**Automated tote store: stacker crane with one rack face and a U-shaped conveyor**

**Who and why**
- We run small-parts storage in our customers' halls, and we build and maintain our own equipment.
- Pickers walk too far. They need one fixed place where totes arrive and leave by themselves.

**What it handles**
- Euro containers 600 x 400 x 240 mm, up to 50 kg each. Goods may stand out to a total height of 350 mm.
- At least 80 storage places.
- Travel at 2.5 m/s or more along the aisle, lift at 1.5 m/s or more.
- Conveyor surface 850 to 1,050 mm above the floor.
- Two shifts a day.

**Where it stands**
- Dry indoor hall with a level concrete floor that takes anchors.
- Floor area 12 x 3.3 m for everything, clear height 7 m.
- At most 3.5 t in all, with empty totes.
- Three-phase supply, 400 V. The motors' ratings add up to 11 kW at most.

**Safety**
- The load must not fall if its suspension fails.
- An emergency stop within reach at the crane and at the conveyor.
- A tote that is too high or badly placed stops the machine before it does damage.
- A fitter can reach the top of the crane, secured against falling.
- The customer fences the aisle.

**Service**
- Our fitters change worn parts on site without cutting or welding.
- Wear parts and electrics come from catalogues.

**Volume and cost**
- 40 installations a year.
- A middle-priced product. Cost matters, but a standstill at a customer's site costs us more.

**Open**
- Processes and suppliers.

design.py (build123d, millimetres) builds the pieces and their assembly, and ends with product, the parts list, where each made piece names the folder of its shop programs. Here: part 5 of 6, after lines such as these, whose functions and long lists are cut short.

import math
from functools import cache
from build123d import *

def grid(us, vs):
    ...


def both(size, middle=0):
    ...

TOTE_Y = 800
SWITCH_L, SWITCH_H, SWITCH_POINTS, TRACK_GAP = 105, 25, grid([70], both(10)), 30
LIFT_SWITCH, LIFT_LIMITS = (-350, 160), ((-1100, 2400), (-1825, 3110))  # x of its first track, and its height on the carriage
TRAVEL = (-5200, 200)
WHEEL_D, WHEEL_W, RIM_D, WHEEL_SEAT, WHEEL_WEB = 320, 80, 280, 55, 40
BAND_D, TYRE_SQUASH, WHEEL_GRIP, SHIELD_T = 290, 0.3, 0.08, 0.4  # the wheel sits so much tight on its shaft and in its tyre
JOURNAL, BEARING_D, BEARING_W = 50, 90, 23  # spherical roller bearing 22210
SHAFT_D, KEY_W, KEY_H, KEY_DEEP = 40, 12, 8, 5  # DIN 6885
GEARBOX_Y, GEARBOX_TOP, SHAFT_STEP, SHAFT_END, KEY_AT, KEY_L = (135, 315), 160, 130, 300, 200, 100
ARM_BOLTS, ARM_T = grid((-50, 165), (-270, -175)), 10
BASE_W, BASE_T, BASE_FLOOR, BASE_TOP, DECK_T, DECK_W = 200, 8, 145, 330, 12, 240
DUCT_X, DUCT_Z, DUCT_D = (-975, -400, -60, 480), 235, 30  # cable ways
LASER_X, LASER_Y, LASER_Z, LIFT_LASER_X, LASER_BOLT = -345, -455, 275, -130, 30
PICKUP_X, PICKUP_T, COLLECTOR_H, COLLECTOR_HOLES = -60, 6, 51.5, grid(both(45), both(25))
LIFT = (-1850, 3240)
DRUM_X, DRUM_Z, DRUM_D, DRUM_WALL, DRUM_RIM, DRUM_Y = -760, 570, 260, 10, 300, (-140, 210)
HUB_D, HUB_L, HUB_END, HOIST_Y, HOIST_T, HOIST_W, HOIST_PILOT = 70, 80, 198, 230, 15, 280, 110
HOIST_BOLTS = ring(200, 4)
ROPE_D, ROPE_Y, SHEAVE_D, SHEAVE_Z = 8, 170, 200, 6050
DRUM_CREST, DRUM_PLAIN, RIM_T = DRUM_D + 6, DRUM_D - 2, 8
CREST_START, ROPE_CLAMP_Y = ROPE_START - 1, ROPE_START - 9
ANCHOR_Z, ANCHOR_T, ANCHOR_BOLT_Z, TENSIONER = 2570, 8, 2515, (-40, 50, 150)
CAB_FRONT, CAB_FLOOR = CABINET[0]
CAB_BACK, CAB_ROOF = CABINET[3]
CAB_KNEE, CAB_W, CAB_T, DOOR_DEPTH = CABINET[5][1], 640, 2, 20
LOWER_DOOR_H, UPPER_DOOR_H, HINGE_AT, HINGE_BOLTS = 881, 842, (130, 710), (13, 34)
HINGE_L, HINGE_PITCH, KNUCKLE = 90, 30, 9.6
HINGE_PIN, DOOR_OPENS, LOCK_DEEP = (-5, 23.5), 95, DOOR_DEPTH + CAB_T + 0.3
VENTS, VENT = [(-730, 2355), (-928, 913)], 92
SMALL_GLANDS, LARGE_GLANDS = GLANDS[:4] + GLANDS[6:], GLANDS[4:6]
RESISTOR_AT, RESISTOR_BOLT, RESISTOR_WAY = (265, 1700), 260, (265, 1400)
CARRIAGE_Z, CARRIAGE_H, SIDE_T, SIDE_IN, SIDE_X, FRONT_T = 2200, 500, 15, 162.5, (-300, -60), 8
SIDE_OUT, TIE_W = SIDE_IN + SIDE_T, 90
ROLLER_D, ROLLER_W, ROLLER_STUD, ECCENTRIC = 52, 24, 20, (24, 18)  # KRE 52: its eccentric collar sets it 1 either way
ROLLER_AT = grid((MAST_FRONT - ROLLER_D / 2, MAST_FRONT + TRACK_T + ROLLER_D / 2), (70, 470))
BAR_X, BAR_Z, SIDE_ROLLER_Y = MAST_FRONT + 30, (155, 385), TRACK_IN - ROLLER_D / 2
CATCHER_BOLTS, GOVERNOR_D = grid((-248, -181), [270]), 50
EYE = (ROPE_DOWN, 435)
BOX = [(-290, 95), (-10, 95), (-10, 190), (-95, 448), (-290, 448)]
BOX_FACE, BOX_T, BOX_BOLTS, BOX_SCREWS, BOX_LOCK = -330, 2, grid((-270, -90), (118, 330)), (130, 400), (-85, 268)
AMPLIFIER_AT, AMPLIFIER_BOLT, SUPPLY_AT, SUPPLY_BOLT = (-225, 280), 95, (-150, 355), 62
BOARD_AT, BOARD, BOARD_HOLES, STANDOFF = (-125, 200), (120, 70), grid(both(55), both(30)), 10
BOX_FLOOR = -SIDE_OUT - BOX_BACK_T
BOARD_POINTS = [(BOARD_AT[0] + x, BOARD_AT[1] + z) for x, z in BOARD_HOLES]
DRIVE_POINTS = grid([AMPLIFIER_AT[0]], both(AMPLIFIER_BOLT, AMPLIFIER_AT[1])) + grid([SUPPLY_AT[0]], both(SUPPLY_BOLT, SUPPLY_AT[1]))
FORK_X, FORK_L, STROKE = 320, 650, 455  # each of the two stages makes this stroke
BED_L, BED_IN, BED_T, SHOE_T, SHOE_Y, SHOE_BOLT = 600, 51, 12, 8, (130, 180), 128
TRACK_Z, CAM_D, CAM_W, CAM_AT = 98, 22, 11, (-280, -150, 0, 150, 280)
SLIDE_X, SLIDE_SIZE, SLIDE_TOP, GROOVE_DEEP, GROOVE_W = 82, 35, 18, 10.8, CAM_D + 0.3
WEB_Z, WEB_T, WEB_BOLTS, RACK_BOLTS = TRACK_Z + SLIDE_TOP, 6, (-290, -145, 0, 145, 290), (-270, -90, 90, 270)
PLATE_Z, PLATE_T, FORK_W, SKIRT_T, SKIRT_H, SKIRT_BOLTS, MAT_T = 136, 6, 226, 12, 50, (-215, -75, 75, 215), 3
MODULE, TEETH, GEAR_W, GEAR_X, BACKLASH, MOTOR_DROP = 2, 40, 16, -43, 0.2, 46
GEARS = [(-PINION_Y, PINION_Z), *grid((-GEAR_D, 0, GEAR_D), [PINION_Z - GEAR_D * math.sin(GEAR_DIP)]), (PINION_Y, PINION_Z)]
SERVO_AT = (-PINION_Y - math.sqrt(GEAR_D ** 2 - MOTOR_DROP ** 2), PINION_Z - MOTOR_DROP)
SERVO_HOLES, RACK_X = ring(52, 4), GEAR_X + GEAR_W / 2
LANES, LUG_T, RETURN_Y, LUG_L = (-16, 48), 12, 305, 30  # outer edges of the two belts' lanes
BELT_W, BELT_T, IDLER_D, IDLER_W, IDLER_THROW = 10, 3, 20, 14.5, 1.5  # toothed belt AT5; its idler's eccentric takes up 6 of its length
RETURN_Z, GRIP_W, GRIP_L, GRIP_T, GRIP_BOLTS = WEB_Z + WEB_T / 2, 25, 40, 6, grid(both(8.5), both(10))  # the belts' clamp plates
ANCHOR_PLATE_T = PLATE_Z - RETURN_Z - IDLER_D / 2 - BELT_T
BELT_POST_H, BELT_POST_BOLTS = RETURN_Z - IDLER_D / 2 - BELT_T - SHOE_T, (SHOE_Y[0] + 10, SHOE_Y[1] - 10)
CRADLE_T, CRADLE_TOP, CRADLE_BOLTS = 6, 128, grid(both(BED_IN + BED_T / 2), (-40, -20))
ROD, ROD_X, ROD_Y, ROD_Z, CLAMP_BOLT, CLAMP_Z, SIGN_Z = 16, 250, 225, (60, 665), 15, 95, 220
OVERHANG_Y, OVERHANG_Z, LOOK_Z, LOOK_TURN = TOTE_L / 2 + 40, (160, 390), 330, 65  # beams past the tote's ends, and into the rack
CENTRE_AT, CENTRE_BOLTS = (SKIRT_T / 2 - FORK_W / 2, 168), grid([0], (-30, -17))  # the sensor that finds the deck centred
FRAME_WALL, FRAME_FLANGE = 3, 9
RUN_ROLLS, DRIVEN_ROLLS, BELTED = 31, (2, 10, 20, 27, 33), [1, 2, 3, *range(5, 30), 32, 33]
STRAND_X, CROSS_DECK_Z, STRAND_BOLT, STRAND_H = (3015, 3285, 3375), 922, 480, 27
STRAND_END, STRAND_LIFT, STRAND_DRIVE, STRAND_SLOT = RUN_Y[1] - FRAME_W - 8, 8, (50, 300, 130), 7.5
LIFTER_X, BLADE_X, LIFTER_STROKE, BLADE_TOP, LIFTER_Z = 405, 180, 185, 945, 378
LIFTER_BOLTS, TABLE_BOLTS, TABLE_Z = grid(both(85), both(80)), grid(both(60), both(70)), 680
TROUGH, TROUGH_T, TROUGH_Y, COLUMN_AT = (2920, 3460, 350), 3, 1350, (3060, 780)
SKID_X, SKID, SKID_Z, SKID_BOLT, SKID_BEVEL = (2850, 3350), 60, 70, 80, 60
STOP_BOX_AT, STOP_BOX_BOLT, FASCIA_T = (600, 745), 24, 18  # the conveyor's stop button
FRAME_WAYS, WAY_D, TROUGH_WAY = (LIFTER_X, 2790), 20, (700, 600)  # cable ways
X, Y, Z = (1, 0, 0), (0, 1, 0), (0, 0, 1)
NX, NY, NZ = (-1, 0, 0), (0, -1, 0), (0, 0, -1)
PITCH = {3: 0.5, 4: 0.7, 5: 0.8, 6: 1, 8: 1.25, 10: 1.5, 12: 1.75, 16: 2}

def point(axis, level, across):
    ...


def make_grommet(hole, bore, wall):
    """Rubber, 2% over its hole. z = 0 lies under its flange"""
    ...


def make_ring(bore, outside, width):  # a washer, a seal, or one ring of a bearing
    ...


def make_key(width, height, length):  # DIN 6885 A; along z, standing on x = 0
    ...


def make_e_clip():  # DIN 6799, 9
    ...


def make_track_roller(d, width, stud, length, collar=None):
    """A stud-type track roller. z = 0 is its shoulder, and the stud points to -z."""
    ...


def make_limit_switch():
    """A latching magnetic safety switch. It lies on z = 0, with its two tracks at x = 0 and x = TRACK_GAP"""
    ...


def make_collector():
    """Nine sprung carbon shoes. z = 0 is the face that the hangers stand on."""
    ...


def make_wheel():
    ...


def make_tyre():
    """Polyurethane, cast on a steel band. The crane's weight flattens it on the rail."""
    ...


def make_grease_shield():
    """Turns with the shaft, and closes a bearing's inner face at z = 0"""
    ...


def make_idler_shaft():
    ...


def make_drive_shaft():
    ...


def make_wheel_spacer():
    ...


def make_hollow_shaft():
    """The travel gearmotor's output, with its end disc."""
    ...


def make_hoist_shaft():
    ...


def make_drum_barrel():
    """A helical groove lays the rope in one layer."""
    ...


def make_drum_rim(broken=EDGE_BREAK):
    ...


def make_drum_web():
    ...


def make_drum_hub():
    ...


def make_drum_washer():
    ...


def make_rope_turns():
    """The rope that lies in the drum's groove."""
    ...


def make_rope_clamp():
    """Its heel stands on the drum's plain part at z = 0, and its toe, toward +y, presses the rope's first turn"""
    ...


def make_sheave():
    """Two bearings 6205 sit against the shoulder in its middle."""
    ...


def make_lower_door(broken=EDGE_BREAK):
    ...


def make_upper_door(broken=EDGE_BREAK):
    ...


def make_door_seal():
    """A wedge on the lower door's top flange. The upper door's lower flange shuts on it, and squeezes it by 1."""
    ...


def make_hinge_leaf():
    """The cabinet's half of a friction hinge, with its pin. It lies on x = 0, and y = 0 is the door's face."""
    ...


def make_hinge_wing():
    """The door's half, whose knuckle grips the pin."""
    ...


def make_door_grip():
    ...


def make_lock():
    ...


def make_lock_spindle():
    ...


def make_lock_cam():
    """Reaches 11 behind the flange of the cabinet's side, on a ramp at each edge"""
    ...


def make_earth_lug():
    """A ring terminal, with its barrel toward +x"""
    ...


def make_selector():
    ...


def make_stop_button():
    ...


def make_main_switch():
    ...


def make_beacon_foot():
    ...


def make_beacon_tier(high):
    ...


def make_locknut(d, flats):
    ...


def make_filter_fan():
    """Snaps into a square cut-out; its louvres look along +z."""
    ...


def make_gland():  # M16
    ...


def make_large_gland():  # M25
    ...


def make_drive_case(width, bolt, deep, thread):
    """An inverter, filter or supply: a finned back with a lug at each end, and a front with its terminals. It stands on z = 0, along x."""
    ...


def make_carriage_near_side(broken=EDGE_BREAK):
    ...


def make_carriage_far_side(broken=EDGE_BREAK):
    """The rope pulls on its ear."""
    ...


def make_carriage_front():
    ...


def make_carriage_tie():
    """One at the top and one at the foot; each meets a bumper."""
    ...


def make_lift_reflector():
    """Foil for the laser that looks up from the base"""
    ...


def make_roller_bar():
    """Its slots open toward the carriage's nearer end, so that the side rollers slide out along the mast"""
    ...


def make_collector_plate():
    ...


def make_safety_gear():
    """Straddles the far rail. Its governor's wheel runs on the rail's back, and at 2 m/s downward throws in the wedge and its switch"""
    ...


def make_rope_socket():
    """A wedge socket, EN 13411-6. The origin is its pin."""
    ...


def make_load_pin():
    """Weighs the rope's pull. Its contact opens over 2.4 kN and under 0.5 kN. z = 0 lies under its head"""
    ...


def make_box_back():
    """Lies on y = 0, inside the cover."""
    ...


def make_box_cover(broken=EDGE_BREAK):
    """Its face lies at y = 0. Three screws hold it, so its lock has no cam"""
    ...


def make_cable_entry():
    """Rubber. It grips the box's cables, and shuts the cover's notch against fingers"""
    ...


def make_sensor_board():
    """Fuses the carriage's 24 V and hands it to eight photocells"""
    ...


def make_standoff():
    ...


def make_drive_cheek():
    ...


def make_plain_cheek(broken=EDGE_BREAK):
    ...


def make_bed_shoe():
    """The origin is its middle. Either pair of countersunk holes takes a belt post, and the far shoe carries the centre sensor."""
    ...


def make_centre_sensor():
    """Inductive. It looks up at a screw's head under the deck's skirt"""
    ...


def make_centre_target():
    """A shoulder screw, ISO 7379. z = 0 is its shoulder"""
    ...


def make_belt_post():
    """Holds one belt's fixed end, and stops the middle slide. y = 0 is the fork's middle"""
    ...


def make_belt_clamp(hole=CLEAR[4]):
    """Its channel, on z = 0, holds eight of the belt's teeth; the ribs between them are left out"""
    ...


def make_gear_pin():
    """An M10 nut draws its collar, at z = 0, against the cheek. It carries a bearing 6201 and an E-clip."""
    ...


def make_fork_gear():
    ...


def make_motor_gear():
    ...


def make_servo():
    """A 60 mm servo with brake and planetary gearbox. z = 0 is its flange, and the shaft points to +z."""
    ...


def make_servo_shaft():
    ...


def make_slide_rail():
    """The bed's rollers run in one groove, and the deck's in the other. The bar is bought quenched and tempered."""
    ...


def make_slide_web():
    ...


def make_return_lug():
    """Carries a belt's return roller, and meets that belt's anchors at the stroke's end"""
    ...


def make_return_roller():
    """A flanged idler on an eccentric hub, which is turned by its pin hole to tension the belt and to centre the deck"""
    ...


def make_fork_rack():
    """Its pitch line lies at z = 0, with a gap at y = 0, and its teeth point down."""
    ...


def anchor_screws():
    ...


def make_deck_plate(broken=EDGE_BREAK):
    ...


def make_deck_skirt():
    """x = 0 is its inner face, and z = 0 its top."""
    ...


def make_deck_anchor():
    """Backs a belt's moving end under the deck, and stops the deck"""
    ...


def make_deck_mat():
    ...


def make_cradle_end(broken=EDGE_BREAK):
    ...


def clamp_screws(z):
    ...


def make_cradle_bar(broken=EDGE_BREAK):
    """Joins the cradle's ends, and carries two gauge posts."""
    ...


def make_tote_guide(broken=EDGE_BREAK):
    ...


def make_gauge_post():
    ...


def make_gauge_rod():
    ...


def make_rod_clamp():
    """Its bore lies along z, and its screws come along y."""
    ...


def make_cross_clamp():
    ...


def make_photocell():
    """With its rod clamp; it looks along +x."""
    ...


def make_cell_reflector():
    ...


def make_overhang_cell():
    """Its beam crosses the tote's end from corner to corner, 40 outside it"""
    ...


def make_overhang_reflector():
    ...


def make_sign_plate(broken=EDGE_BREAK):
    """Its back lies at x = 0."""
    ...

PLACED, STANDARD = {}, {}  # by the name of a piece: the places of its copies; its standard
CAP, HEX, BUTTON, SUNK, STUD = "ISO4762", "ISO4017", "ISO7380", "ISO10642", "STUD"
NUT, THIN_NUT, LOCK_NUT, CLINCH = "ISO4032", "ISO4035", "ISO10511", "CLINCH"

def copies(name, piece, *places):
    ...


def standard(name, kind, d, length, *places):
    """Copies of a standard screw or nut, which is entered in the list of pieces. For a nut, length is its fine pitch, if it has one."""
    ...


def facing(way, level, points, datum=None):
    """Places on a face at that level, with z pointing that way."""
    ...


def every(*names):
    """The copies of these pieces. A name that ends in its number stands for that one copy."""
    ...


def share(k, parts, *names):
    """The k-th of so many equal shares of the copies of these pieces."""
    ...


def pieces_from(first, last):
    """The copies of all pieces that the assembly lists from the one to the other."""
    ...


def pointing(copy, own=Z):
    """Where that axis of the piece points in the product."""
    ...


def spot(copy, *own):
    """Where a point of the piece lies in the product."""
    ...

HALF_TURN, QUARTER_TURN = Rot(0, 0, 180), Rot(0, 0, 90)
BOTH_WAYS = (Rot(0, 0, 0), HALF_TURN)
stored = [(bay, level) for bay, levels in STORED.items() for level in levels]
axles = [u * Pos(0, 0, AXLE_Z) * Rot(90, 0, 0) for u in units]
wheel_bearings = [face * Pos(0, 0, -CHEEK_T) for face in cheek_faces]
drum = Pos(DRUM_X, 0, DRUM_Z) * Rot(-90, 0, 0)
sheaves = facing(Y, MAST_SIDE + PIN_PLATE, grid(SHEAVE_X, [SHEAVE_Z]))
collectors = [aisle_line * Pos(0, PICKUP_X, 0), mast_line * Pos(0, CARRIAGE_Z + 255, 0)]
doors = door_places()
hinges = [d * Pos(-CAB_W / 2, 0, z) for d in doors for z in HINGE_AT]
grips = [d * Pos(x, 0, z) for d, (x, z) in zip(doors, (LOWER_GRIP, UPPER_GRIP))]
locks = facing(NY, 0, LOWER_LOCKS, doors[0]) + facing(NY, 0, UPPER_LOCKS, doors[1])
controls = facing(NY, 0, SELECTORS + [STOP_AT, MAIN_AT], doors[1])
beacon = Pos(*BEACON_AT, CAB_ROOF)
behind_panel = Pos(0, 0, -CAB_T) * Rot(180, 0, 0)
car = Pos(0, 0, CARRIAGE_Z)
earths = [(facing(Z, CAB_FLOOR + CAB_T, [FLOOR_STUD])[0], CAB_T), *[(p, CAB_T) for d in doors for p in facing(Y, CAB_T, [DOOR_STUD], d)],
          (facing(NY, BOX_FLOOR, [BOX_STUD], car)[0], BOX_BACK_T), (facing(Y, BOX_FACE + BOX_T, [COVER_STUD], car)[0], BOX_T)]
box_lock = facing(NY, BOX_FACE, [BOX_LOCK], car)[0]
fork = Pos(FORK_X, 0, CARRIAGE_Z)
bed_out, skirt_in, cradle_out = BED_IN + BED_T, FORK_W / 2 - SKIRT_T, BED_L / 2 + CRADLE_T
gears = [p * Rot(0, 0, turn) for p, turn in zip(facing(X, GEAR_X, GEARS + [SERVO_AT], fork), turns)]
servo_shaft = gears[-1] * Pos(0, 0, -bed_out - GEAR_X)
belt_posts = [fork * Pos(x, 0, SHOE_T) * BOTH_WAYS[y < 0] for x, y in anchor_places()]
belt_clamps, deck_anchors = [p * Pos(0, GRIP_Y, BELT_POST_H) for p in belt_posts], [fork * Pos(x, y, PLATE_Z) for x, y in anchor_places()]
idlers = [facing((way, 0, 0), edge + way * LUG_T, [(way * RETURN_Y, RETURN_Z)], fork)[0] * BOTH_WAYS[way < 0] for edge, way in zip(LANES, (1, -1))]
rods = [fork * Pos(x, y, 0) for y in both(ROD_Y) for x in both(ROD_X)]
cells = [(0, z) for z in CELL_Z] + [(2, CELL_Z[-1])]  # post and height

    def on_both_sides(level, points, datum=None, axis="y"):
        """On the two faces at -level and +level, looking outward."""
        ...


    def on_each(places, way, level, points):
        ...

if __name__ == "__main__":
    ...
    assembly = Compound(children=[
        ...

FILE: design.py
        *copies("Resistor grommet", make_grommet(14, 6, CAB_T), facing(X, CAB_BACK, [RESISTOR_WAY])),  # Resistor grommet
        *copies("Filter fan", make_filter_fan(), facing(NY, -CAB_W / 2, VENTS)),  # Filter fan
        *copies("Gland", make_gland(), facing(NZ, CAB_FLOOR, SMALL_GLANDS)),  # Gland
        *copies("Large gland", make_large_gland(), facing(NZ, CAB_FLOOR, LARGE_GLANDS)),  # Large gland
        *copies("Gland nut", make_locknut(16, 19), facing(Z, CAB_FLOOR + CAB_T, SMALL_GLANDS)),  # Gland nut
        *copies("Large gland nut", make_locknut(25, 30), facing(Z, CAB_FLOOR + CAB_T, LARGE_GLANDS)),  # Large gland nut
        *copies("Hinge leaf", make_hinge_leaf(), hinges),  # Hinge leaf
        *standard("Leaf screw", BUTTON, 4, 8, on_each(hinges, NX, -4, grid(HINGE_BOLTS[1:], both(HINGE_PITCH)))),  # Leaf screw
        *standard("Leaf nut", CLINCH, 4, None, on_each(hinges, X, CAB_T, grid(HINGE_BOLTS[1:], both(HINGE_PITCH)))),  # Leaf nut
        *copies("Beacon foot", make_beacon_foot(), beacon),  # Beacon foot
        *copies("White light", make_beacon_tier(62), beacon * Pos(0, 0, 150)),  # White light
        *copies("Green light", make_beacon_tier(62), beacon * Pos(0, 0, 212)),  # Green light
        *copies("Red light", make_beacon_tier(62), beacon * Pos(0, 0, 274)),  # Red light
        *copies("Beacon cap", make_beacon_tier(22), beacon * Pos(0, 0, 336)),  # Beacon cap
        *copies("Beacon nut", make_locknut(22, 27), beacon * behind_panel),  # Beacon nut
        # ---- Cabinet doors, and earth studs: on the floor, on each door, and in the carriage's box and its cover
        *copies("Lower door", make_lower_door(), doors[0]),  # Lower door
        *copies("Door seal", make_door_seal(), doors[0]),  # Door seal
        *copies("Upper door", make_upper_door(), doors[1]),  # Upper door
        *copies("Selector", make_selector(), controls[:2]),  # Selector
        *copies("Stop button", make_stop_button(), controls[2]),  # Stop button
        *copies("Main switch", make_main_switch(), controls[3]),  # Main switch
        *copies("Control nut", make_locknut(22, 27), [p * behind_panel for p in controls]),  # Control nut
        *copies("Hinge wing", make_hinge_wing(), hinges),  # Hinge wing
        *standard("Wing screw", BUTTON, 4, 8, on_each(hinges, NX, -4, grid(HINGE_BOLTS[:1], both(HINGE_PITCH)))),  # Wing screw
        *standard("Door nut", CLINCH, 4, None, on_each(hinges, X, CAB_T, grid(HINGE_BOLTS[:1], both(HINGE_PITCH)))),  # Door nut
        *copies("Door grip", make_door_grip(), grips),  # Door grip
        *standard("Grip screw", BUTTON, 4, 8, on_each(grips, NY, -4, grid([0], both(48)))),  # Grip screw
        *standard("Grip nut", CLINCH, 4, None, on_each(grips, Y, CAB_T, grid([0], both(48)))),  # Grip nut
        *copies("Door lock", make_lock(), locks),  # Door lock
        *copies("Door lock nut", make_locknut(22, 27), [p * behind_panel for p in locks]),  # Door lock nut
        *copies("Lock spindle", make_lock_spindle(), locks),  # Lock spindle
        *copies("Lock cam", make_lock_cam(), [p * Pos(0, 0, -LOCK_DEEP) for p in locks]),  # Lock cam
        *standard("Cam screw", BUTTON, 5, 10, on_each(locks, NZ, -LOCK_DEEP - 3, [(0, 0)])),  # Cam screw
        *standard("Earth stud", STUD, 6, 12, [p * Pos(0, 0, -t) for p, t in earths]),  # Earth stud
        *copies("Earth washer", make_ring(6.4, 11, 0.7), [p for p, _ in earths]),  # Earth washer
        *copies("Earth lug", make_earth_lug(), [p * Pos(0, 0, 0.7) for p, _ in earths]),  # Earth lug
        *standard("Earth nut", NUT, 6, None, on_each(PLACED["Earth lug"], Z, 1, [(0, 0)])),  # Earth nut
        # ---- What turns on the crane
        *copies("Wheel", make_wheel(), axles),  # Wheel
        *copies("Tyre band", make_ring(RIM_D, BAND_D, WHEEL_W), [a * Pos(0, 0, -WHEEL_W / 2) for a in axles]),  # Tyre band
        *copies("Tyre", make_tyre(), axles),  # Tyre
        *copies("Wheel spacer", make_wheel_spacer(), axles),  # Wheel spacer
        *copies("Grease shield", make_grease_shield(), [p * Rot(180, 0, 0) for p in wheel_bearings]),  # Grease shield
        *copies("Wheel bearing inner", make_ring(JOURNAL, 70, BEARING_W), wheel_bearings),  # Wheel bearing inner
        *copies("Idler shaft", make_idler_shaft(), axles[1]),  # Idler shaft
        *copies("Drive shaft", make_drive_shaft(), axles[0]),  # Drive shaft
        *copies("Wheel key", make_key(KEY_W, KEY_H, KEY_L), axles[0] * Pos(SHAFT_D / 2 - KEY_DEEP, 0, KEY_AT)),  # Wheel key
        *copies("Hollow shaft", make_hollow_shaft(), axles[0]),  # Hollow shaft
        *copies("Shaft lock washer", make_ring(13, 19.5, 2), facing(Z, GEARBOX_Y[1] + 10, [(0, 0)], axles[0])),  # Shaft lock washer
        *standard("Shaft bolt", HEX, 12, 50, on_each(PLACED["Shaft lock washer"], Z, 2, [(0, 0)])),  # Shaft bolt
        *copies("Hoist shaft", make_hoist_shaft(), drum),  # Hoist shaft
        *copies("Drum key", make_key(KEY_W, KEY_H, 63), drum * Pos(SHAFT_D / 2 - KEY_DEEP, 0, HUB_END - HUB_L / 2)),  # Drum key
        *copies("Drum hub", make_drum_hub(), drum * Pos(0, 0, HUB_END - HUB_L)),  # Drum hub
        *copies("Drum web", make_drum_web(), drum * Pos(0, 0, HUB_END - HUB_L / 2 - 6)),  # Drum web
        *copies("Drum barrel", make_drum_barrel(), drum),  # Drum barrel
        *copies("Drum rim", make_drum_rim(), drum * Pos(0, 0, DRUM_Y[0]), drum * Pos(0, 0, DRUM_Y[1] - RIM_T)),  # Drum rim
        *copies("Drum washer", make_drum_washer(), drum * Pos(0, 0, HUB_END - HUB_L - 6)),  # Drum washer
        *copies("Drum lock washer", make_ring(13, 19.5, 2), facing(NZ, HUB_END - HUB_L - 6, [(0, 0)], drum)),  # Drum lock washer
        *standard("Drum bolt", HEX, 12, 30, on_each(PLACED["Drum lock washer"], Z, 2, [(0, 0)])),  # Drum bolt
        *copies("Rope turns", make_rope_turns(), drum),  # Rope turns
        *copies("Rope clamp", make_rope_clamp(), [drum * QUARTER_TURN * turn * Pos(DRUM_PLAIN / 2, 0, ROPE_CLAMP_Y) * Rot(0, 90, 0) * QUARTER_TURN for turn in BOTH_WAYS]),  # Rope clamp
        *standard("Rope clamp bolt", HEX, 8, 25, on_each(PLACED["Rope clamp"], Z, 2 * ROPE_D, [(0, 0)])),  # Rope clamp bolt
        *copies("Sheave", make_sheave(), [s * Pos(0, 0, 30) for s in sheaves]),  # Sheave
        *copies("Sheave bearing outer", make_ring(34.2, 52, 15), PLACED["Sheave bearing inner"]),  # Sheave bearing outer
        # ---- Carriage
        *copies("Carriage near side", make_carriage_near_side(), car * Pos(0, -SIDE_IN - SIDE_T / 2, 0)),  # Carriage near side
        *copies("Carriage far side", make_carriage_far_side(), car * Pos(0, SIDE_IN + SIDE_T / 2, 0)),  # Carriage far side
        *copies("Carriage front", make_carriage_front(), car * Pos(SIDE_X[1], 0, 0)),  # Carriage front
        *copies("Carriage tie", make_carriage_tie(), car * Pos(SIDE_X[1], 0, 20), car * Pos(SIDE_X[1] - TIE_W, 0, CARRIAGE_H - 10)),  # Carriage tie
        *copies("Roller bar", make_roller_bar(), [car * Pos(BAR_X, 0, z) * Rot(180 * k, 0, 0) for k, z in enumerate(BAR_Z)]),  # Roller bar
        *copies("Collector plate", make_collector_plate(), Pos(collectors[1].position) * Pos(0, -COLLECTOR_H, 0)),  # Collector plate
        *copies("Lift reflector", make_lift_reflector(), car * Pos(LIFT_LASER_X, 0, CARRIAGE_H - 10)),  # Lift reflector
        *copies("Track roller", make_track_roller(ROLLER_D, ROLLER_W, ROLLER_STUD, 41, ECCENTRIC), on_both_sides(-SIDE_IN, ROLLER_AT, car), facing(NX, BAR_X, grid(both(SIDE_ROLLER_Y), BAR_Z), car)),  # Track roller
        *copies("Roller washer", make_ring(25, 39, 4), on_each(PLACED["Track roller"], NZ, -SIDE_T, [(0, 0)])),  # Roller washer
        *standard("Roller nut", THIN_NUT, 20, 1.5, on_each(PLACED["Track roller"], NZ, -SIDE_T - 4, [(0, 0)])),  # Roller nut
        *copies("Mast collector", make_collector(), collectors[1]),  # Mast collector
        *standard("Collector screw", BUTTON, 5, 16, facing(Z, COLLECTOR_H + 6, COLLECTOR_HOLES, collectors[1])),  # Collector screw
        *copies("Safety gear", make_safety_gear(), car),  # Safety gear
        *standard("Safety gear bolt", HEX, 10, 30, facing(Y, SIDE_OUT, CATCHER_BOLTS, car)),  # Safety gear bolt
        *copies("Limit switch", make_limit_switch(), facing(NY, SIDE_IN, [LIFT_SWITCH], car)),  # Limit switch
        *standard("Switch screw", CAP, 5, 25, on_each(PLACED["Limit switch"][1:], NZ, -SIDE_T, SWITCH_POINTS)),  # Switch screw
        *copies("Rope socket", make_rope_socket(), car * Pos(EYE[0], ROPE_Y, EYE[1])),  # Rope socket
        *copies("Socket shim", make_ring(16.2, 26, 0.5), on_both_sides(SIDE_T / 2, [EYE], car * Pos(0, ROPE_Y, 0))),  # Socket shim
        *copies("Load pin", make_load_pin(), facing(Y, ROPE_Y + 18, [EYE], car)),  # Load pin
        *standard("Socket nut", LOCK_NUT, 16, None, facing(NY, ROPE_Y - 18, [EYE], car)),  # Socket nut
        *copies("Box back", make_box_back(), car * Pos(0, -SIDE_OUT, 0)),  # Box back
        *standard("Box back screw", BUTTON, 6, 12, facing(NY, BOX_FLOOR, BOX_BOLTS, car)),  # Box back screw
        *copies("Servo drive", make_drive_case(54, AMPLIFIER_BOLT, 125, 4), facing(NY, BOX_FLOOR, [AMPLIFIER_AT], car)[0] * QUARTER_TURN),  # Servo drive
        *copies("Carriage supply", make_drive_case(40, SUPPLY_BOLT, 95, 4), facing(NY, BOX_FLOOR, [SUPPLY_AT], car)[0] * QUARTER_TURN),  # Carriage supply
        *standard("Drive screw", CAP, 4, 8, facing(NY, BOX_FLOOR - 3, DRIVE_POINTS, car)),  # Drive screw
        *copies("Standoff", make_standoff(), facing(NY, BOX_FLOOR, BOARD_POINTS, car)),  # Standoff
        *copies("Sensor board", make_sensor_board(), facing(NY, BOX_FLOOR - STANDOFF, [BOARD_AT], car)),  # Sensor board
        *standard("Board screw", CAP, 3, 6, facing(NY, BOX_FLOOR - STANDOFF - 1.6, BOARD_POINTS, car)),  # Board screw
        *copies("Cable entry", make_cable_entry(), car),  # Cable entry
        *copies("Box cover", make_box_cover(), car * Pos(0, BOX_FACE, 0)),  # Box cover
        *standard("Box screw", BUTTON, 4, 8, facing(NX, BOX[0][0], grid([-SIDE_OUT - 17], BOX_SCREWS), car), facing(X, BOX[1][0], [(-SIDE_OUT - 17, BOX_SCREWS[0])], car)),  # Box screw
        *copies("Box lock", make_lock(), box_lock),  # Box lock
        *copies("Box lock spindle", make_lock_spindle(), box_lock),  # Box lock spindle
        *copies("Box lock nut", make_locknut(22, 27), box_lock * behind_panel),  # Box lock nut
        # ---- Fork bed and cradle
        *copies("Bed shoe", make_bed_shoe(), [fork * turn * Pos(0, sum(SHOE_Y) / 2, 0) for turn in BOTH_WAYS]),  # Bed shoe
        *copies("Drive cheek", make_drive_cheek(), fork * Pos(-bed_out, 0, 0)),  # Drive cheek
        *copies("Plain cheek", make_plain_cheek(), fork * Pos(BED_IN, 0, 0)),  # Plain cheek
        *standard("Shoe screw", CAP, 8, 25, facing(Z, SHOE_T, grid(both(SHOE_BOLT), both(SIDE_IN + SIDE_T / 2)), fork)),  # Shoe screw
        *copies("Bed roller", make_track_roller(CAM_D, CAM_W, 10, BED_T), on_both_sides(bed_out, grid(CAM_AT, [TRACK_Z]), fork, "x")),  # Bed roller
        *copies("Gear pin", make_gear_pin(), facing(X, -BED_IN, GEARS, fork)),  # Gear pin
        *copies("Gear pin washer", make_ring(10.5, 20, 2), facing(NX, -bed_out, GEARS, fork)),  # Gear pin washer
        *standard("Gear pin nut", LOCK_NUT, 10, None, facing(NX, -bed_out - 2, GEARS, fork)),  # Gear pin nut
        *copies("Gear bearing inner", make_ring(12, 18.4, 10), facing(X, GEAR_X + GEAR_W - 10, GEARS, fork)),  # Gear bearing inner
        *copies("Gear clip", make_e_clip(), facing(X, GEAR_X + GEAR_W, GEARS, fork)),  # Gear clip
        *copies("Servo", make_servo(), facing(X, -bed_out, [SERVO_AT], fork)),  # Servo
        *standard("Servo screw", CAP, 5, 20, on_each(PLACED["Servo"], Z, BED_T, SERVO_HOLES)),  # Servo screw
        *copies("Belt post", make_belt_post(), belt_posts),  # Belt post
        *standard("Belt post screw", SUNK, 6, 20, on_each(belt_posts, NZ, -SHOE_T, grid([0], BELT_POST_BOLTS))),  # Belt post screw
        *copies("Belt clamp", make_belt_clamp(), belt_clamps),  # Belt clamp
        *standard("Belt clamp screw", BUTTON, 4, 12, on_each(belt_clamps, Z, GRIP_T, GRIP_BOLTS)),  # Belt clamp screw
        *copies("Centre sensor", make_centre_sensor(), fork * Pos(*CENTRE_AT, SHOE_T)),  # Centre sensor
        *standard("Sensor screw", SUNK, 5, 16, on_each(PLACED["Centre sensor"], Z, 8, CENTRE_BOLTS)),  # Sensor screw
        *copies("Cradle end", make_cradle_end(), [fork * Pos(0, y, 0) for y in both(cradle_out - CRADLE_T / 2)]),  # Cradle end
        *copies("Cradle bar", make_cradle_bar(), [fork * turn * Pos(ROD_X + 12, 0, 0) for turn in BOTH_WAYS]),  # Cradle bar
        *copies("Tote guide", make_tote_guide(), [fork * turn * Pos(0, 0, CRADLE_TOP) for turn in BOTH_WAYS]),  # Tote guide
        *standard("Cradle screw", CAP, 6, 16, on_both_sides(cradle_out, CRADLE_BOLTS, fork)),  # Cradle screw
        *copies("Rod clamp", make_rod_clamp(), [p * Pos(0, 0, CLAMP_Z) * QUARTER_TURN for p in rods], [p * Pos(0, 0, SIGN_Z) * QUARTER_TURN for p in rods[1::2]]),  # Rod clamp
        *standard("Rod clamp screw", BUTTON, 5, 20, on_both_sides(ROD_X + 12 + CRADLE_T, clamp_screws(CLAMP_Z), fork, "x")),  # Rod clamp screw
        *copies("Gauge post", make_gauge_post(), rods),  # Gauge post
        *copies("Photocell", make_photocell(), [rods[k] * Pos(0, 0, z) for k, z in cells]),  # Photocell
        *copies("Cell reflector", make_cell_reflector(), [rods[k + 1] * Pos(0, 0, z) * HALF_TURN for k, z in cells]),  # Cell reflector
        *copies("Rack cell", make_photocell(), [rods[k] * Pos(0, 0, LOOK_Z) * Rot(0, 0, turn) for k, turn in zip((0, 2), both(LOOK_TURN))]),  # Rack cell
        *copies("Overhang cell", make_overhang_cell(), [rods[k] * Pos(0, 0, OVERHANG_Z[0]) * turn for k, turn in zip((0, 3), BOTH_WAYS)]),  # Overhang cell
        *copies("Overhang reflector", make_overhang_reflector(), [rods[k] * Pos(0, 0, OVERHANG_Z[1]) * turn for k, turn in zip((1, 2), BOTH_WAYS)]),  # Overhang reflector
        *copies("Cross clamp", make_cross_clamp(), [p * Pos(0, 0, ROD_Z[1] - 17) * BOTH_WAYS[k // 2] for k, p in enumerate(rods)]),  # Cross clamp
        *copies("Gauge rod", make_gauge_rod(), [fork * Pos(0, y, ROD_Z[1] - 17) for y in both(ROD_Y - 14)]),  # Gauge rod
        *copies("Sign plate", make_sign_plate(), fork * Pos(ROD_X + 12, 0, SIGN_Z)),  # Sign plate
        *standard("Sign screw", BUTTON, 5, 16, facing(X, ROD_X + 14, clamp_screws(SIGN_Z), fork)),  # Sign screw
        # ---- Gears and slides
        *copies("Fork gear", make_fork_gear(), gears[:-1]),  # Fork gear
        *copies("Gear bearing outer", make_ring(19, 32, 10), PLACED["Gear bearing inner"]),  # Gear bearing outer
        *copies("Servo shaft", make_servo_shaft(), servo_shaft),  # Servo shaft
        *copies("Servo key", make_key(5, 5, 14), gears[-1] * Pos(4, 0, GEAR_W / 2 - 0.25)),  # Servo key
        *copies("Motor gear", make_motor_gear(), gears[-1]),  # Motor gear
        *copies("Motor gear washer", make_ring(5.3, 20, 1.5), gears[-1] * Pos(0, 0, GEAR_W)),  # Motor gear washer
        *standard("Motor gear screw", BUTTON, 5, 12, facing(Z, GEAR_W + 1.5, [(0, 0)], gears[-1])),  # Motor gear screw
        *copies("Slide web", make_slide_web(), fork * Pos(0, 0, WEB_Z)),  # Slide web
        *copies("Return lug", make_return_lug(), [fork * Pos(edge + way * LUG_T / 2, way * RETURN_Y, RETURN_Z) for edge, way in zip(LANES, (1, -1))]),  # Return lug
        *copies("Return roller", make_return_roller(), idlers),  # Return roller
        *standard("Return screw", BUTTON, 6, 25, on_each(idlers, Z, IDLER_W, [(IDLER_THROW, 0)])),  # Return screw
        *copies("Slide rail", make_slide_rail(), [fork * Pos(x, 0, TRACK_Z) for x in both(SLIDE_X)]),  # Slide rail
        *copies("Fork rack", make_fork_rack(), fork * Pos(RACK_X, 0, TRACK_Z)),  # Fork rack
        *standard("Slide screw", SUNK, 6, 16, facing(Z, WEB_Z + WEB_T, grid(both(SLIDE_X), WEB_BOLTS), fork)),  # Slide screw
        *standard("Rack screw", SUNK, 6, 14, facing(Z, WEB_Z + WEB_T, grid([RACK_X], RACK_BOLTS), fork)),  # Rack screw
        *copies("Deck plate", make_deck_plate(), fork * Pos(0, 0, PLATE_Z)),  # Deck plate
        *copies("Deck skirt", make_deck_skirt(), [fork * turn * Pos(skirt_in, 0, PLATE_Z) for turn in BOTH_WAYS]),  # Deck skirt
        *copies("Deck roller", make_track_roller(CAM_D, CAM_W, 10, SKIRT_T), on_both_sides(-skirt_in, grid(CAM_AT, [TRACK_Z]), fork, "x")),  # Deck roller
        *standard("Skirt screw", SUNK, 5, 16, facing(Z, PLATE_Z + PLATE_T, grid(both(skirt_in + SKIRT_T / 2 - 1), SKIRT_BOLTS), fork)),  # Skirt screw

        *copies("Centre target", make_centre_target(), facing(NZ, PLATE_Z - SKIRT_H, [CENTRE_AT], fork)),  # Centre target
        *copies("Deck anchor", make_deck_anchor(), deck_anchors),  # Deck anchor
        *copies("Deck clamp", make_belt_clamp(4), on_each(deck_anchors, NZ, -ANCHOR_PLATE_T, [(0, 0)])),  # Deck clamp
        *standard("Anchor screw", SUNK, 4, 16, facing(Z, PLATE_Z + PLATE_T, anchor_screws(), fork)),  # Anchor screw
        *copies("Deck mat", make_deck_mat(), fork * Pos(0, 0, PLATE_Z + PLATE_T)),  # Deck mat
    ])

    # ---- Pieces
    # On the crane, each screw and stud roller that has no lock nut is set with threadlocker, and each pressed bearing ring with retaining compound.
    ORANGE, BLUE, RAIL_BLUE, BRIGHT_BLUE = "#f58c14 paint", "#14407e paint", "#3a5f9e paint", "#1437a0 paint"
    GREY, BLACK, ZINC, ALU, DARK = "#b4b6b8 paint", "black paint", "zinc steel", "aluminium", "black plastic"
    S235, C45, DC01, DX51D = "mild steel S235", "steel C45", "steel DC01", "galvanised steel DX51D"
    A6063, A6061, A5052 = "aluminium 6063-T6", "aluminium 6061-T6", "aluminium 5052-H32"

    def made(material, finish, *names):
        return {name: {"folder": name.lower().replace(" ", "_"), "material": material, "finish": finish} for name in names}

    def bought(what, finish, material, grams, *threads, **more):
        return {"bought": what, "finish": finish, "material": material, "grams": grams, **({"threads": sum(threads, [])} if threads else {}), **more}

    def thread(d, axis, a, b, points=((0, 0),), male=False, pitch=None):
        return [{"male": male, "d": d, "pitch": pitch or PITCH[d], "from": point(axis, a, p), "to": point(axis, b, p)} for p in points]

    neck = thread(22, "z", 0, -14, male=True, pitch=1.5)
    cam_follower = bought("short-stud track roller 22 x 11, M10x1 x 12, sealed", "steel", "bearing steel 100Cr6", 40, thread(10, "z", 0, -12, male=True, pitch=1))
    collector = bought("current collector, 9 sprung carbon shoes, 50 A", DARK, "PA6-GF30", 900, thread(5, "z", COLLECTOR_H, COLLECTOR_H - 14, COLLECTOR_HOLES))
    data_link = bought("infrared data transceiver 24 V 5 W", "#c8281e plastic", "PC", 600)
    hanger = bought("conductor hanger clip, 9 poles", "#17351a plastic", "PA6-GF30", 45)
    photocell = bought("retro-reflective photocell 24 V 1 W with rod clamp", "#c8202c plastic", "PC", 70)
    cell_reflector = bought("reflector 40 x 60 with rod clamp", "#b8b8b8 plastic", "PC", 35)
    lock = bought("quarter-turn cabinet lock M22 with detent", "#3a1410 paint", "zinc", 40, neck)
    spindle = bought(lock["bought"], "#3a1410 paint", "zinc", 18, thread(5, "z", -LOCK_DEEP, 10 - LOCK_DEEP))
    panel_nut = bought("panel nut M22x1.5", DARK, "PA6-GF30", 4, thread(22, "z", 0, 5, pitch=1.5))
    tyre, hinge = "press-on polyurethane tyre 320 x 80 on a steel band, bore 280", "friction hinge 90 x 39, 6 N m, with stop at 95 degrees"
    travel_unit = "AC brake motor 4 kW 400 V with encoder and helical-bevel gearbox 19:1, hollow shaft 40"
    hoist_unit = "AC brake motor 5.5 kW 400 V with encoder and helical-bevel gearbox 24:1, shaft 40"
    servo_unit = "AC servo 400 W 230 V with brake, absolute encoder and planetary gearbox 25:1"
    cylinder_unit = "guided electric lift cylinder 24 V 150 W with ball screw and brake, 1500 N, stroke 185"
    roller_unit = "motor roller 50 x 756, 24 V 35 W, planetary gears, hexagon axle 11, two grooves"
    bush_unit = "rubber-metal bush 12 x 40 x 45 with flange"
    tower, strand_unit = "signal tower 70, three tiers, 24 V 6 W", "narrow pop-up belt strand 24 x 2780, with belt gearmotor 24 V 35 W and lift actuator 24 V 15 W, 400 N, stroke 8"
    pieces = {
        **STANDARD,
        **made(S235, BLUE, "Rack foot", "Upright", "Tall upright"),
        **made(S235, RAIL_BLUE, "Cross beam", "Left cross beam", "Clamp plate", "Clamp bar", "Post", "Post foot"),
        **made(S235, ZINC, "Rail clip", "Buffer stand", "Stand rib", "Box back", "Claw", "Rail sweeper", "Link bracket", "Drum washer",
               "Lifter bed", "Lifter platen", "Lifter blade", "Blade cap", "Lifter back", "Belt post", "Gate", "Magnet stand", "Lifeline anchor"),
        **made(DX51D, ZINC, "Brace", "Low brace", "Top strut", "Rack tie", "Left support", "Right support", "Mounting plate", "End stop", "Torque plate"),
        **made(S235, GREY, "Leg foot", "Leg", "Leg cap", "Leg tie", "Mast foot", "Mast cleat"),
        **made(DC01, GREY, "Side guard", "Hatch", "Small hatch", "End guard"),
        **made(S235, BRIGHT_BLUE, "Column foot", "Column", "Trough", "Near trough", "Trough end", "Near trough end", "Bulkhead", "Trough rib"),
        **made(S235, "#e4e6e6 paint", "Cross deck"),
        **made(S235, BLACK, "Sole plate", "Skid", "Fence strap", "Long strap", "Bed shoe", "Drive cheek", "Plain cheek", "Slide web", "Return lug"),
        **made(A6063, ALU, "Outer frame", "Far outer frame", "Inner frame", "Near inner frame", "Inner cross frame", "Outer cross frame", "Stile", "Rung",
               "Outer fence", "Far outer fence", "Inner fence", "Near inner fence", "Corner fence", "Cross fence"),
        **made(A6063, "#b0b2b0 aluminium", "Mast"),
        **made(A6061, ALU, "Deck plate", "Deck skirt", "Deck anchor", "Gauge post", "Gauge rod"),
        **made(A5052, ALU, "Step", "Ladder stay", "Cradle end", "Cradle bar", "Tote guide", "Corner guide"),
        **made("PVC", "#1437a0 plastic", "Outer trim", "Inner trim", "Cross trim"),
        **made("acrylic", "#dff0ee plastic", "Deck window"),
        **made("plywood", "maple", "Fascia"),
        **made(S235, ORANGE, "Base bottom", "Base rib", "Base side", "Base end", "Base top", "Base gusset", "Hoist plate", "Hoist gusset", "Step arm", "Cabinet seat", "Laser arm", "Laser strut",
               "Pickup bracket", "Housing end", "Wheel cheek", "Nose plate", "Torque arm", "Arm eye", "Head floor", "Head near side", "Head far side", "Roller pad", "Lifeline arm", "Sheave guard",
               "Cabinet lug", "Panel boss", "Drum hub", "Drum web", "Drum barrel", "Drum rim", "Carriage near side", "Carriage far side", "Carriage front", "Carriage tie", "Roller bar", "Collector plate"),
        **made(DC01, ORANGE, "Cabinet shell", "Cabinet near side", "Cabinet far side", "Lower door", "Upper door", "Box cover", "Sign plate"),
        **made(C45, "steel", "Lift rail", "Wheel", "Wheel spacer", "Idler shaft", "Drive shaft", "Sheave", "Sheave spacer", "Gear pin"),
        **made(C45, ZINC, "Seal cover", "Blind cover", "Roller pin"),
        **made(C45, "blackened steel", "Fork gear", "Motor gear", "Fork rack"),
        **made("alloy steel 42CrMo4", "blackened steel", "Slide rail"),
        **made("rubber NBR", "#34373a rubber", "Deck mat"),
        **made("FR4", "green", "Sensor board"),
        "Tote": bought("Euro container 600 x 400 x 240", "#2f4c9c plastic", "PP", 2200, prop=True),
        "Floor rail": bought("beam HEB 120, EN 10365, 8300 long", "#303032 paint", S235, 221600),
        "Top rail": bought("tee T 80, EN 10055, 7000 long", RAIL_BLUE, S235, 74900),
        "Hydraulic buffer": bought("hydraulic buffer 70 x 180, front flange", "#e6e4d8 paint", C45, 9000),
        "Reflector": bought("reflector 50 x 80", "#3a5f9e plastic", "acrylic", 30),
        "Fixed data link": data_link, "Data link": data_link, "Aisle hanger": hanger, "Mast hanger": hanger,
        "Aisle conductor": bought("insulated conductor rail, 4 poles, 100 A, 6200 long", "#14340f plastic", "PVC", 6550),
        "Aisle earth bar": bought("insulated earth conductor, 100 A, 6200 long", "#8a9422 plastic", "PVC", 1650),
        "Mast conductor": bought("insulated conductor rail, 4 poles, 100 A, 5505 long", "#14340f plastic", "PVC", 5900),
        "Mast earth bar": bought("insulated earth conductor, 100 A, 5505 long", "#8a9422 plastic", "PVC", 1500),
        "Aisle collector": collector, "Mast collector": collector,
        "Levelling foot": bought("levelling foot 80, M12", ZINC, S235, 280, thread(12, "z", 28, SKID_Z + 25, male=True)),
        "Conveyor roller": bought("conveyor roller 50 x 756, two grooves, axle 11, with ball bearings", "#e8e8e8 zinc steel", S235, 1900),
        "Motor roller": bought(roller_unit, "#e8e8e8 zinc steel", S235, 1600),
        "Motor axle": bought(roller_unit, "steel", C45, 1300),
        "Roller belt": bought("polyurethane drive belt 4 x 300, stretched 8% on its rollers", "#3c8a50 plastic", "TPU", 6),
        "Strand": bought(strand_unit, "#ececec aluminium", A6063, 5200),
        "Strand beam": bought(strand_unit, ALU, A6063, 1300),
        "Strand belt": bought(strand_unit, "#2c4030 rubber", "TPU", 190),
        "Gate foot": bought("flanged rod clamp 16", ALU, "aluminium A380", 60),
        "Gate photocell": photocell, "Photocell": photocell, "Gate reflector": cell_reflector, "Cell reflector": cell_reflector,
        "Fence cap": bought("ribbed plug for tube 40 x 25 x 2", DARK, "LDPE", 5),
        "Tote cell": bought("diffuse photocell 24 V 1 W with background suppression, on its foot", DARK, "PC", 40),
        "Rack cell": bought("diffuse photocell 24 V 1 W with background suppression and rod clamp", DARK, "PC", 70),
        "Overhang cell": bought("retro-reflective photocell 24 V 1 W on a rod clamp with arm", DARK, "PC", 80),
        "Overhang reflector": bought("reflector 24 x 50 on a rod clamp with arm", "#b8b8b8 plastic", "PC", 50),
        "Centre sensor": bought("flush inductive sensor M12, 24 V, range 4 mm, on its foot", "steel", "brass C360", 70),
        "Centre target": bought("shoulder screw 6 x 16, M5, ISO 7379", "blackened steel", "alloy steel 42CrMo4", 8, thread(5, "z", 0, -9.5, male=True)),
        "Limit switch": bought("latching magnetic safety switch, two tracks, two channels, 24 V", "yellow plastic", "PBT-GF30", 160, thread(5, "z", 0, 12, SWITCH_POINTS)),
        "Limit magnet": bought("switching magnet 20 x 60 x 10", DARK, "PBT-GF30", 45),
        "Conveyor stop": bought("emergency stop button in a surface box, two channels, 24 V", "#c8141e plastic", "PC", 180, thread(5, "z", 0, 10, grid([0], both(STOP_BOX_BOLT)))),
        "Conveyor control": bought("enclosure 860 x 345 x 150 with isolator, safety relay, two contactors 40 A, 24 V 960 W supply, fuses and drivers", "#9a9c9c paint", DC01, 24000),
        "Lift cylinder": bought(cylinder_unit, ALU, A6061, 9000),
        "Lift table": bought(cylinder_unit, "steel", C45, 4500, thread(8, "z", TABLE_Z, TABLE_Z - 15, TABLE_BOLTS)),
        "Laser": bought("laser rangefinder 24 V 3 W", "#1e4c96 plastic", "PC", 250),
        "Bumper": bought("rubber buffer 50 x 40, stud M8", "black rubber", "rubber NR", 110, thread(8, "z", 0, -10, male=True)),
        "Wheel bearing outer": bought("spherical roller bearing 22210, 50 x 90 x 23", "steel", "bearing steel 100Cr6", 350),
        "Wheel bearing inner": bought("spherical roller bearing 22210, 50 x 90 x 23", "steel", "bearing steel 100Cr6", 270),
        "Lip seal": bought("radial shaft seal 50 x 65 x 8, DIN 3760", "black rubber", "rubber NBR", 18),
        "Tyre": bought(tyre, "#33302c rubber", "TPU", 1400), "Tyre band": bought(tyre, "steel", S235, 2800),
        "Grease shield": bought("sheet-steel sealing disc for bearing 22210", ZINC, DC01, 11),
        "Guide hub": bought("polyurethane guide roller 150 x 40 with ball bearings, bore 25", "#dcdcd8 aluminium", A6061, 1200),
        "Guide tread": bought("polyurethane guide roller 150 x 40 with ball bearings, bore 25", "#262626 rubber", "TPU", 600),
        "Top guide hub": bought("polyurethane guide roller 120 x 40 with ball bearings, bore 25", "#dcdcd8 aluminium", A6061, 750),
        "Top guide tread": bought("polyurethane guide roller 120 x 40 with ball bearings, bore 25", "#262626 rubber", "TPU", 450),
        "Travel gearmotor": bought(travel_unit, "#6e7274 paint", "cast iron", 62000, thread(10, "z", GEARBOX_TOP, GEARBOX_TOP - 20, ARM_BOLTS)),
        "Hollow shaft": bought(travel_unit, "steel", C45, 2300),
        "Arm bush": bought(bush_unit, "black rubber", "rubber NR", 15), "Bush sleeve": bought(bush_unit, ZINC, S235, 31),
        "Housing dowel": {"bought": "ISO2338 12x35"},
        "Hoist gearmotor": bought(hoist_unit, "#6e7274 paint", "cast iron", 76000, thread(12, "y", 0, 25, HOIST_BOLTS)),
        "Hoist shaft": bought(hoist_unit, "steel", C45, 3500, thread(12, "z", HUB_END - HUB_L + 1, HUB_END - HUB_L + 33)),
        "Wheel key": bought("parallel key DIN 6885 A 12 x 8 x 100", "steel", C45, 73),
        "Drum key": bought("parallel key DIN 6885 A 12 x 8 x 63", "steel", C45, 46),
        "Servo key": bought("parallel key DIN 6885 A 5 x 5 x 14", "steel", C45, 3),
        "Rope turns": bought("wire rope 8 mm, 8 x 19, 42 kN, wound on the drum", "steel", C45, 1320),
        "Rope socket": bought("wedge socket for 8 mm rope, EN 13411-6", ORANGE, "cast steel", 900),
        "Load pin": bought("load-measuring pin M16 x 60, 5 kN, 24 V, with safety contacts", "steel", "stainless steel 420", 200, thread(16, "z", -32, -60, male=True)),
        "Lifeline tensioner": bought("swaged rope terminal M12 for 8 mm rope", "steel", "stainless steel 316", 220, thread(12, "z", TENSIONER[1], TENSIONER[0], male=True)),
        **{name: {"bought": "BEARING 6205"} for name in ("Sheave bearing inner", "Sheave bearing outer")},
        **{name: {"bought": "BEARING 6201"} for name in ("Gear bearing inner", "Gear bearing outer")},
        "Gear clip": {"bought": "DIN6799 9"},
        "Gland": {"bought": "GLAND M16"},
        "Large gland": bought("cable gland M25x1.5, for 11 to 17", DARK, "PA6", 20, thread(25, "z", 0, -8, male=True, pitch=1.5)),
        "Large gland nut": bought("gland locknut M25x1.5", DARK, "PA6", 4, thread(25, "z", 0, 5, pitch=1.5)),
        "Door seal": bought("self-adhesive wedge seal 14 x 8, 628 long", "black rubber", "rubber EPDM", 55),
        **{f"{where} grommet": bought(f"rubber cable grommet for a hole of {hole} in a wall of {wall}", "black rubber", "rubber NBR", 3)
           for where, hole, wall in (("Frame", WAY_D, FRAME_FLANGE), ("Trough", DUCT_D, TROUGH_T), ("Base", DUCT_D, BASE_T), ("Resistor", 14, CAB_T))},
        "Cable entry": bought("self-adhesive split cable entry 210 x 61, pierced for its cables", "black rubber", "rubber EPDM foam", 60),
        "Lift reflector": bought("self-adhesive reflective foil 40 x 40", "white plastic", "PVC", 2),
        "Upright sleeve": bought("spacer sleeve 11 x 8.5 x 55", ZINC, S235, 17),
        "Stile sleeve": bought("spacer sleeve 11 x 8.5 x 25", ZINC, S235, 8),
        "Brace spacer": bought("spacer sleeve 16 x 11.2 x 25", ZINC, S235, 20),
        "Roller washer": bought("washer ISO 7092 24, 25 x 39 x 4", ZINC, S235, 22),
        "Gear pin washer": {"bought": "ISO7089 M10"},
        **dict.fromkeys(("Shaft lock washer", "Drum lock washer"), bought("wedge-locking washer pair M12, 13 x 19.5 x 2", ZINC, C45, 3)),
        "Socket shim": bought("shim ring 16 x 26 x 0.5", "steel", "spring steel", 1),
        "Rope clamp": bought("drum clamp plate for 8 mm rope", ZINC, C45, 50),
        "Gland nut": bought("gland locknut M16x1.5", DARK, "PA6", 2, thread(16, "z", 0, 5, pitch=1.5)),
        "DIN rail": bought("top-hat rail 35 x 7.5, EN 60715, 500 long", ZINC, DX51D, 170),
        "Terminal row": bought("row of 20 clip-on terminals, 6 mm2, 41 A", "#9a9a94 plastic", "PA6 V0", 500),
        "Breaker": bought("clip-on circuit breaker, 3 poles, 400 V 32 A", "white plastic", "PA6 V0", 350),
        "Small breaker": bought("clip-on circuit breaker, 3 poles, 400 V 6 A", "white plastic", "PA6 V0", 350),
        "Contactor": bought("clip-on contactor 400 V 32 A, coil 24 V", "#50555a plastic", "PA6 V0", 550),
        "Control supply": bought("clip-on power supply 400 V to 24 V 240 W", ALU, A5052, 900),
        "Safety relay": bought("clip-on two-channel safety relay 24 V", "yellow plastic", "PC V0", 300),
        "Brake relay": bought("clip-on brake rectifier and relay 400 V 1.5 A", "#d8d8d0 plastic", "PA6 V0", 120),
        "PLC": bought("clip-on PLC 24 V 15 W with motion control and I/O", "#3c4650 plastic", "PC V0", 800),
        "Travel inverter": bought("vector inverter 400 V 4 kW with its own fan and safe torque off", "#2c2e30 plastic", "PC V0", 3600),
        "Hoist inverter": bought("vector inverter 400 V 5.5 kW with its own fan and safe torque off", "#2c2e30 plastic", "PC V0", 5900),
        "Line filter": bought("line filter 400 V 35 A", ZINC, DX51D, 2200),
        "Braking resistor": bought("braking resistor 47 ohm 1.5 kW in a ventilated cage on feet, with thermal switch", ZINC, DX51D, 3400),
        "Filter fan": bought("snap-in filter fan 92 x 92, 24 V 4 W", "#ececec plastic", "ABS V0", 250),
        "Hinge leaf": bought(hinge, BLACK, "zinc", 65), "Hinge wing": bought(hinge, BLACK, "zinc", 48),
        "Door grip": bought("door grip 120 x 44", DARK, "PA6-GF30", 50),
        "Door lock": lock, "Box lock": lock, "Lock spindle": spindle, "Box lock spindle": spindle,
        **dict.fromkeys(("Beacon nut", "Control nut", "Door lock nut", "Box lock nut"), panel_nut),
        "Lock cam": bought("cam 52 x 20 x 3 for a quarter-turn lock", ZINC, S235, 25),
        "Earth lug": bought("crimp ring terminal M6, 6 mm2", "zinc steel", "copper", 2),
        "Earth washer": bought("serrated washer DIN 6798 A 6.4", ZINC, "spring steel", 0.4),
        "Selector": bought("key selector switch 22 mm, 24 V", "#34342c plastic", "PA6", 60, neck),
        "Stop button": bought("emergency stop button 22 mm, two channels", "#c8141e plastic", "PA6", 80, neck),
        "Main switch": bought("main switch 400 V 40 A, 22 mm mounting", "#c8141e plastic", "PA6 V0", 200, neck),
        "Beacon foot": bought(tower, DARK, "PC", 220, neck),
        "White light": bought(tower, "#f0f0f0 plastic", "PC", 80),
        "Green light": bought(tower, "#46a028 plastic", "PC", 80),
        "Red light": bought(tower, "#c81424 plastic", "PC", 80),
        "Beacon cap": bought(tower, DARK, "PC", 25),
        "Track roller": bought("stud track roller KRE 52 PP with eccentric collar and a hexagon socket at each end", "blackened steel", "bearing steel 100Cr6", 490, thread(20, "z", -ECCENTRIC[1], -41, male=True, pitch=1.5)),
        "Bed roller": cam_follower, "Deck roller": cam_follower,
        "Return roller": bought("flanged idler AT5, 15 teeth, for a belt of 10, with needle bearing on an eccentric hub", ALU, A6061, 20),
        "Belt clamp": bought("toothed clamp plate AT5 for a belt of 10, 25 x 40", ALU, A6061, 12),
        "Deck clamp": bought("toothed clamp plate AT5 for a belt of 10, 25 x 40, tapped M4", ZINC, S235, 36, thread(4, "z", 0, GRIP_T, GRIP_BOLTS)),
        "Safety gear": bought("safety gear with rail-driven overspeed governor and switch, for a 20 mm rail, 500 kg", "#8c9090 paint", C45, 2600, thread(10, "y", SIDE_IN, SIDE_IN - 20, CATCHER_BOLTS)),
        "Servo drive": bought("servo drive 230 V 400 W with safe torque off", "#2c2e30 plastic", "PC V0", 1000),
        "Carriage supply": bought("power supply 230 V to 24 V 60 W", ALU, A5052, 350),
        "Standoff": bought("hexagon spacer M3 x 10, male and female", "brass", "brass C360", 2, thread(3, "z", 0, -6, male=True), thread(3, "z", STANDOFF, 2.5)),
        "Servo": bought(servo_unit, "#3c4044 paint", A6061, 2800, thread(5, "z", 0, -11, SERVO_HOLES)),
        "Servo shaft": bought(servo_unit, "steel", C45, 120, thread(5, "z", GEAR_X + bed_out + GEAR_W - 0.5, GEAR_X + bed_out + 2)),
        "Motor gear washer": bought("wide washer 5.3 x 20 x 1.5", ZINC, S235, 3),
        "Rod clamp": bought("rod clamp 16 with two M5 holes", ALU, A6061, 45, thread(5, "y", -12, 12, grid(both(CLAMP_BOLT), [0]))),
        "Cross clamp": bought("cross clamp 16 x 8", ALU, A6061, 40),
    }

    # ---- What moves
    fetched = stored.index((7, 7)) + 1
    lifter_names, wheel_names = ("near lifter", "far lifter"), ("drive wheel", "idler wheel")
    turning = ("Wheel", "Tyre band", "Tyre", "Wheel spacer", "Grease shield", "Wheel bearing inner")
    roller_names, strand_names = [f"roller {k + 1}" for k in range(2 * len(DRIVEN_ROLLS))], [f"strand {k + 1}" for k in range(len(STRAND_X))]
    door_names, on_door = ("lower door", "upper door"), ("Hinge wing", "Wing screw", "Door nut", "Door grip", "Grip screw", "Grip nut", "Door lock", "Door lock nut")

    def earth(k):
        return share(k, len(earths), "Earth stud", "Earth washer", "Earth lug", "Earth nut")

    magnet_screws, centre_screws = every("Sensor screw")[:-len(CENTRE_BOLTS)], every("Sensor screw")[-len(CENTRE_BOLTS):]
    floor_marks, mast_marks = ([share(k, 2, "Limit magnet"), magnet_screws[k * len(magnet_screws) // 2:(k + 1) * len(magnet_screws) // 2]] for k in range(2))
    lift_limit = [["Limit switch-2"], share(1, 2, "Switch screw")]

    bodies = {
        "site": every("Floor rail"),
        "crane": [c for c in pieces_from("Base bottom", "Beacon nut") if c not in lift_limit[0]] + sum(mast_marks, []) + earth(0),
        "lower door": every("Lower door", "Door seal") + share(0, 2, *on_door) + earth(1),
        "upper door": pieces_from("Upper door", "Control nut") + share(1, 2, *on_door) + earth(2),
        **{f"lock {k + 1}": share(k, len(locks), "Lock spindle", "Lock cam", "Cam screw") for k in range(len(locks))},
        "drive wheel": share(0, 2, *turning) + pieces_from("Drive shaft", "Shaft bolt"),
        "idler wheel": share(1, 2, *turning) + every("Idler shaft"),
        "drum": pieces_from("Hoist shaft", "Rope clamp bolt"),
        **{f"sheave {k + 1}": share(k, 2, "Sheave", "Sheave bearing outer") for k in range(2)},
        "carriage": pieces_from("Carriage near side", "Sign screw") + sum(lift_limit, centre_screws) + earth(3) + earth(4),
        **{f"gear {k + 1}": share(k, len(GEARS), "Fork gear", "Gear bearing outer") for k in range(len(GEARS))},
        "motor gear": pieces_from("Servo shaft", "Motor gear screw"),
        "middle slide": pieces_from("Slide web", "Rack screw"),
        "deck": pieces_from("Deck plate", "Deck mat"),
        **{name: share(k, 2, "Lift table", "Lifter platen", "Lifter blade", "Blade cap", "Lifter back", "Platen screw") for k, name in enumerate(lifter_names)},
        **{name: [f"Motor roller-{k + 1}"] for k, name in enumerate(roller_names)},
        **{name: share(k, len(STRAND_X), "Strand beam", "Strand belt") for k, name in enumerate(strand_names)},
        "tote": [f"Tote-{fetched}"],
    }

    def slide(name, on, moves, copy, axis, travel, **more):
        return {"name": name, "type": "slide", "on": on, "moves": moves, "at": spot(copy, 0, 0, 0), "axis": axis, "range": travel, **more}

    def turns_on(name, on, copy, axis):
        return {"name": name, "type": "hinge", "on": on, "moves": name, "at": spot(copy, 0, 0, 0), "axis": axis}

    joints = [
        slide("travel", "site", "crane", "Wheel-1", X, TRAVEL),
        slide("lift", "crane", "carriage", "Track roller-1", Z, LIFT),
        slide("fork", "carriage", "middle slide", "Slide web-1", Y, both(STROKE)),
        slide("deck", "middle slide", "deck", "Deck plate-1", Y, both(STROKE)),
        slide("near lifter", "site", "near lifter", "Lift table-1", Z, (-LIFTER_STROKE, 0)),
        slide("far lifter", "site", "far lifter", "Lift table-2", Z, (0, LIFTER_STROKE)),
        *[slide(name, "site", name, f"Strand beam-{k + 1}", Z, (0, STRAND_LIFT)) for k, name in enumerate(strand_names)],
        *[turns_on(name, "site", f"Motor roller-{k + 1}", Y) for k, name in enumerate(roller_names)],
        slide("tote", "site", "tote", f"Tote-{fetched}", Y, (-TOTE_Y, 0), loose=True),
        *[turns_on(name, "crane", f"Wheel-{k + 1}", Y) for k, name in enumerate(wheel_names)],
        turns_on("drum", "crane", "Drum barrel-1", Y),
        *[turns_on(f"sheave {k}", "crane", f"Sheave-{k}", Y) for k in (1, 2)],
        *[turns_on(f"gear {k + 1}", "carriage", f"Fork gear-{k + 1}", X) for k in range(len(GEARS))],
        turns_on("motor gear", "carriage", "Motor gear-1", X),
        # A door's two hinges hold it anywhere with 12 N m; the upper one's weight turns it with 8.8. Their stops, and each lock's detent, lie inside the bought parts.
        *[{"name": name, "type": "hinge", "on": "crane", "moves": name, "at": spot(f"Hinge leaf-{2 * k + 1}", *HINGE_PIN, 0), "axis": pointing(f"Hinge leaf-{2 * k + 1}", NZ),
           "range": (0, DOOR_OPENS), "after": {f"lock {2 * k + n}": 90 for n in (1, 2)}, "holds_by": [f"Hinge wing-{2 * k + 1}", f"Hinge leaf-{2 * k + 1}"]} for k, name in enumerate(door_names)],
        *[{**turns_on(f"lock {k}", door_names[k > 2], f"Lock spindle-{k}", pointing(f"Lock spindle-{k}")), "holds_by": [f"Lock spindle-{k}", f"Door lock-{k}"]} for k in (1, 2, 3, 4)],
    ]
    stops = [{"joint": joint, "at": at, "between": between} for joint, at, *between in (
        ("travel", TRAVEL[0], "Nose plate-1", "Hydraulic buffer-2"), ("travel", TRAVEL[1], "Nose plate-2", "Hydraulic buffer-1"),
        ("lift", LIFT[0], "Carriage tie-1", "Bumper-1"), ("lift", LIFT[1], "Carriage tie-2", "Bumper-2"),
        ("fork", -STROKE, "Return lug-1", "Belt post-1"), ("fork", STROKE, "Return lug-2", "Belt post-2"),
        ("deck", STROKE, "Deck anchor-1", "Return lug-1"), ("deck", -STROKE, "Deck anchor-2", "Return lug-2"))]
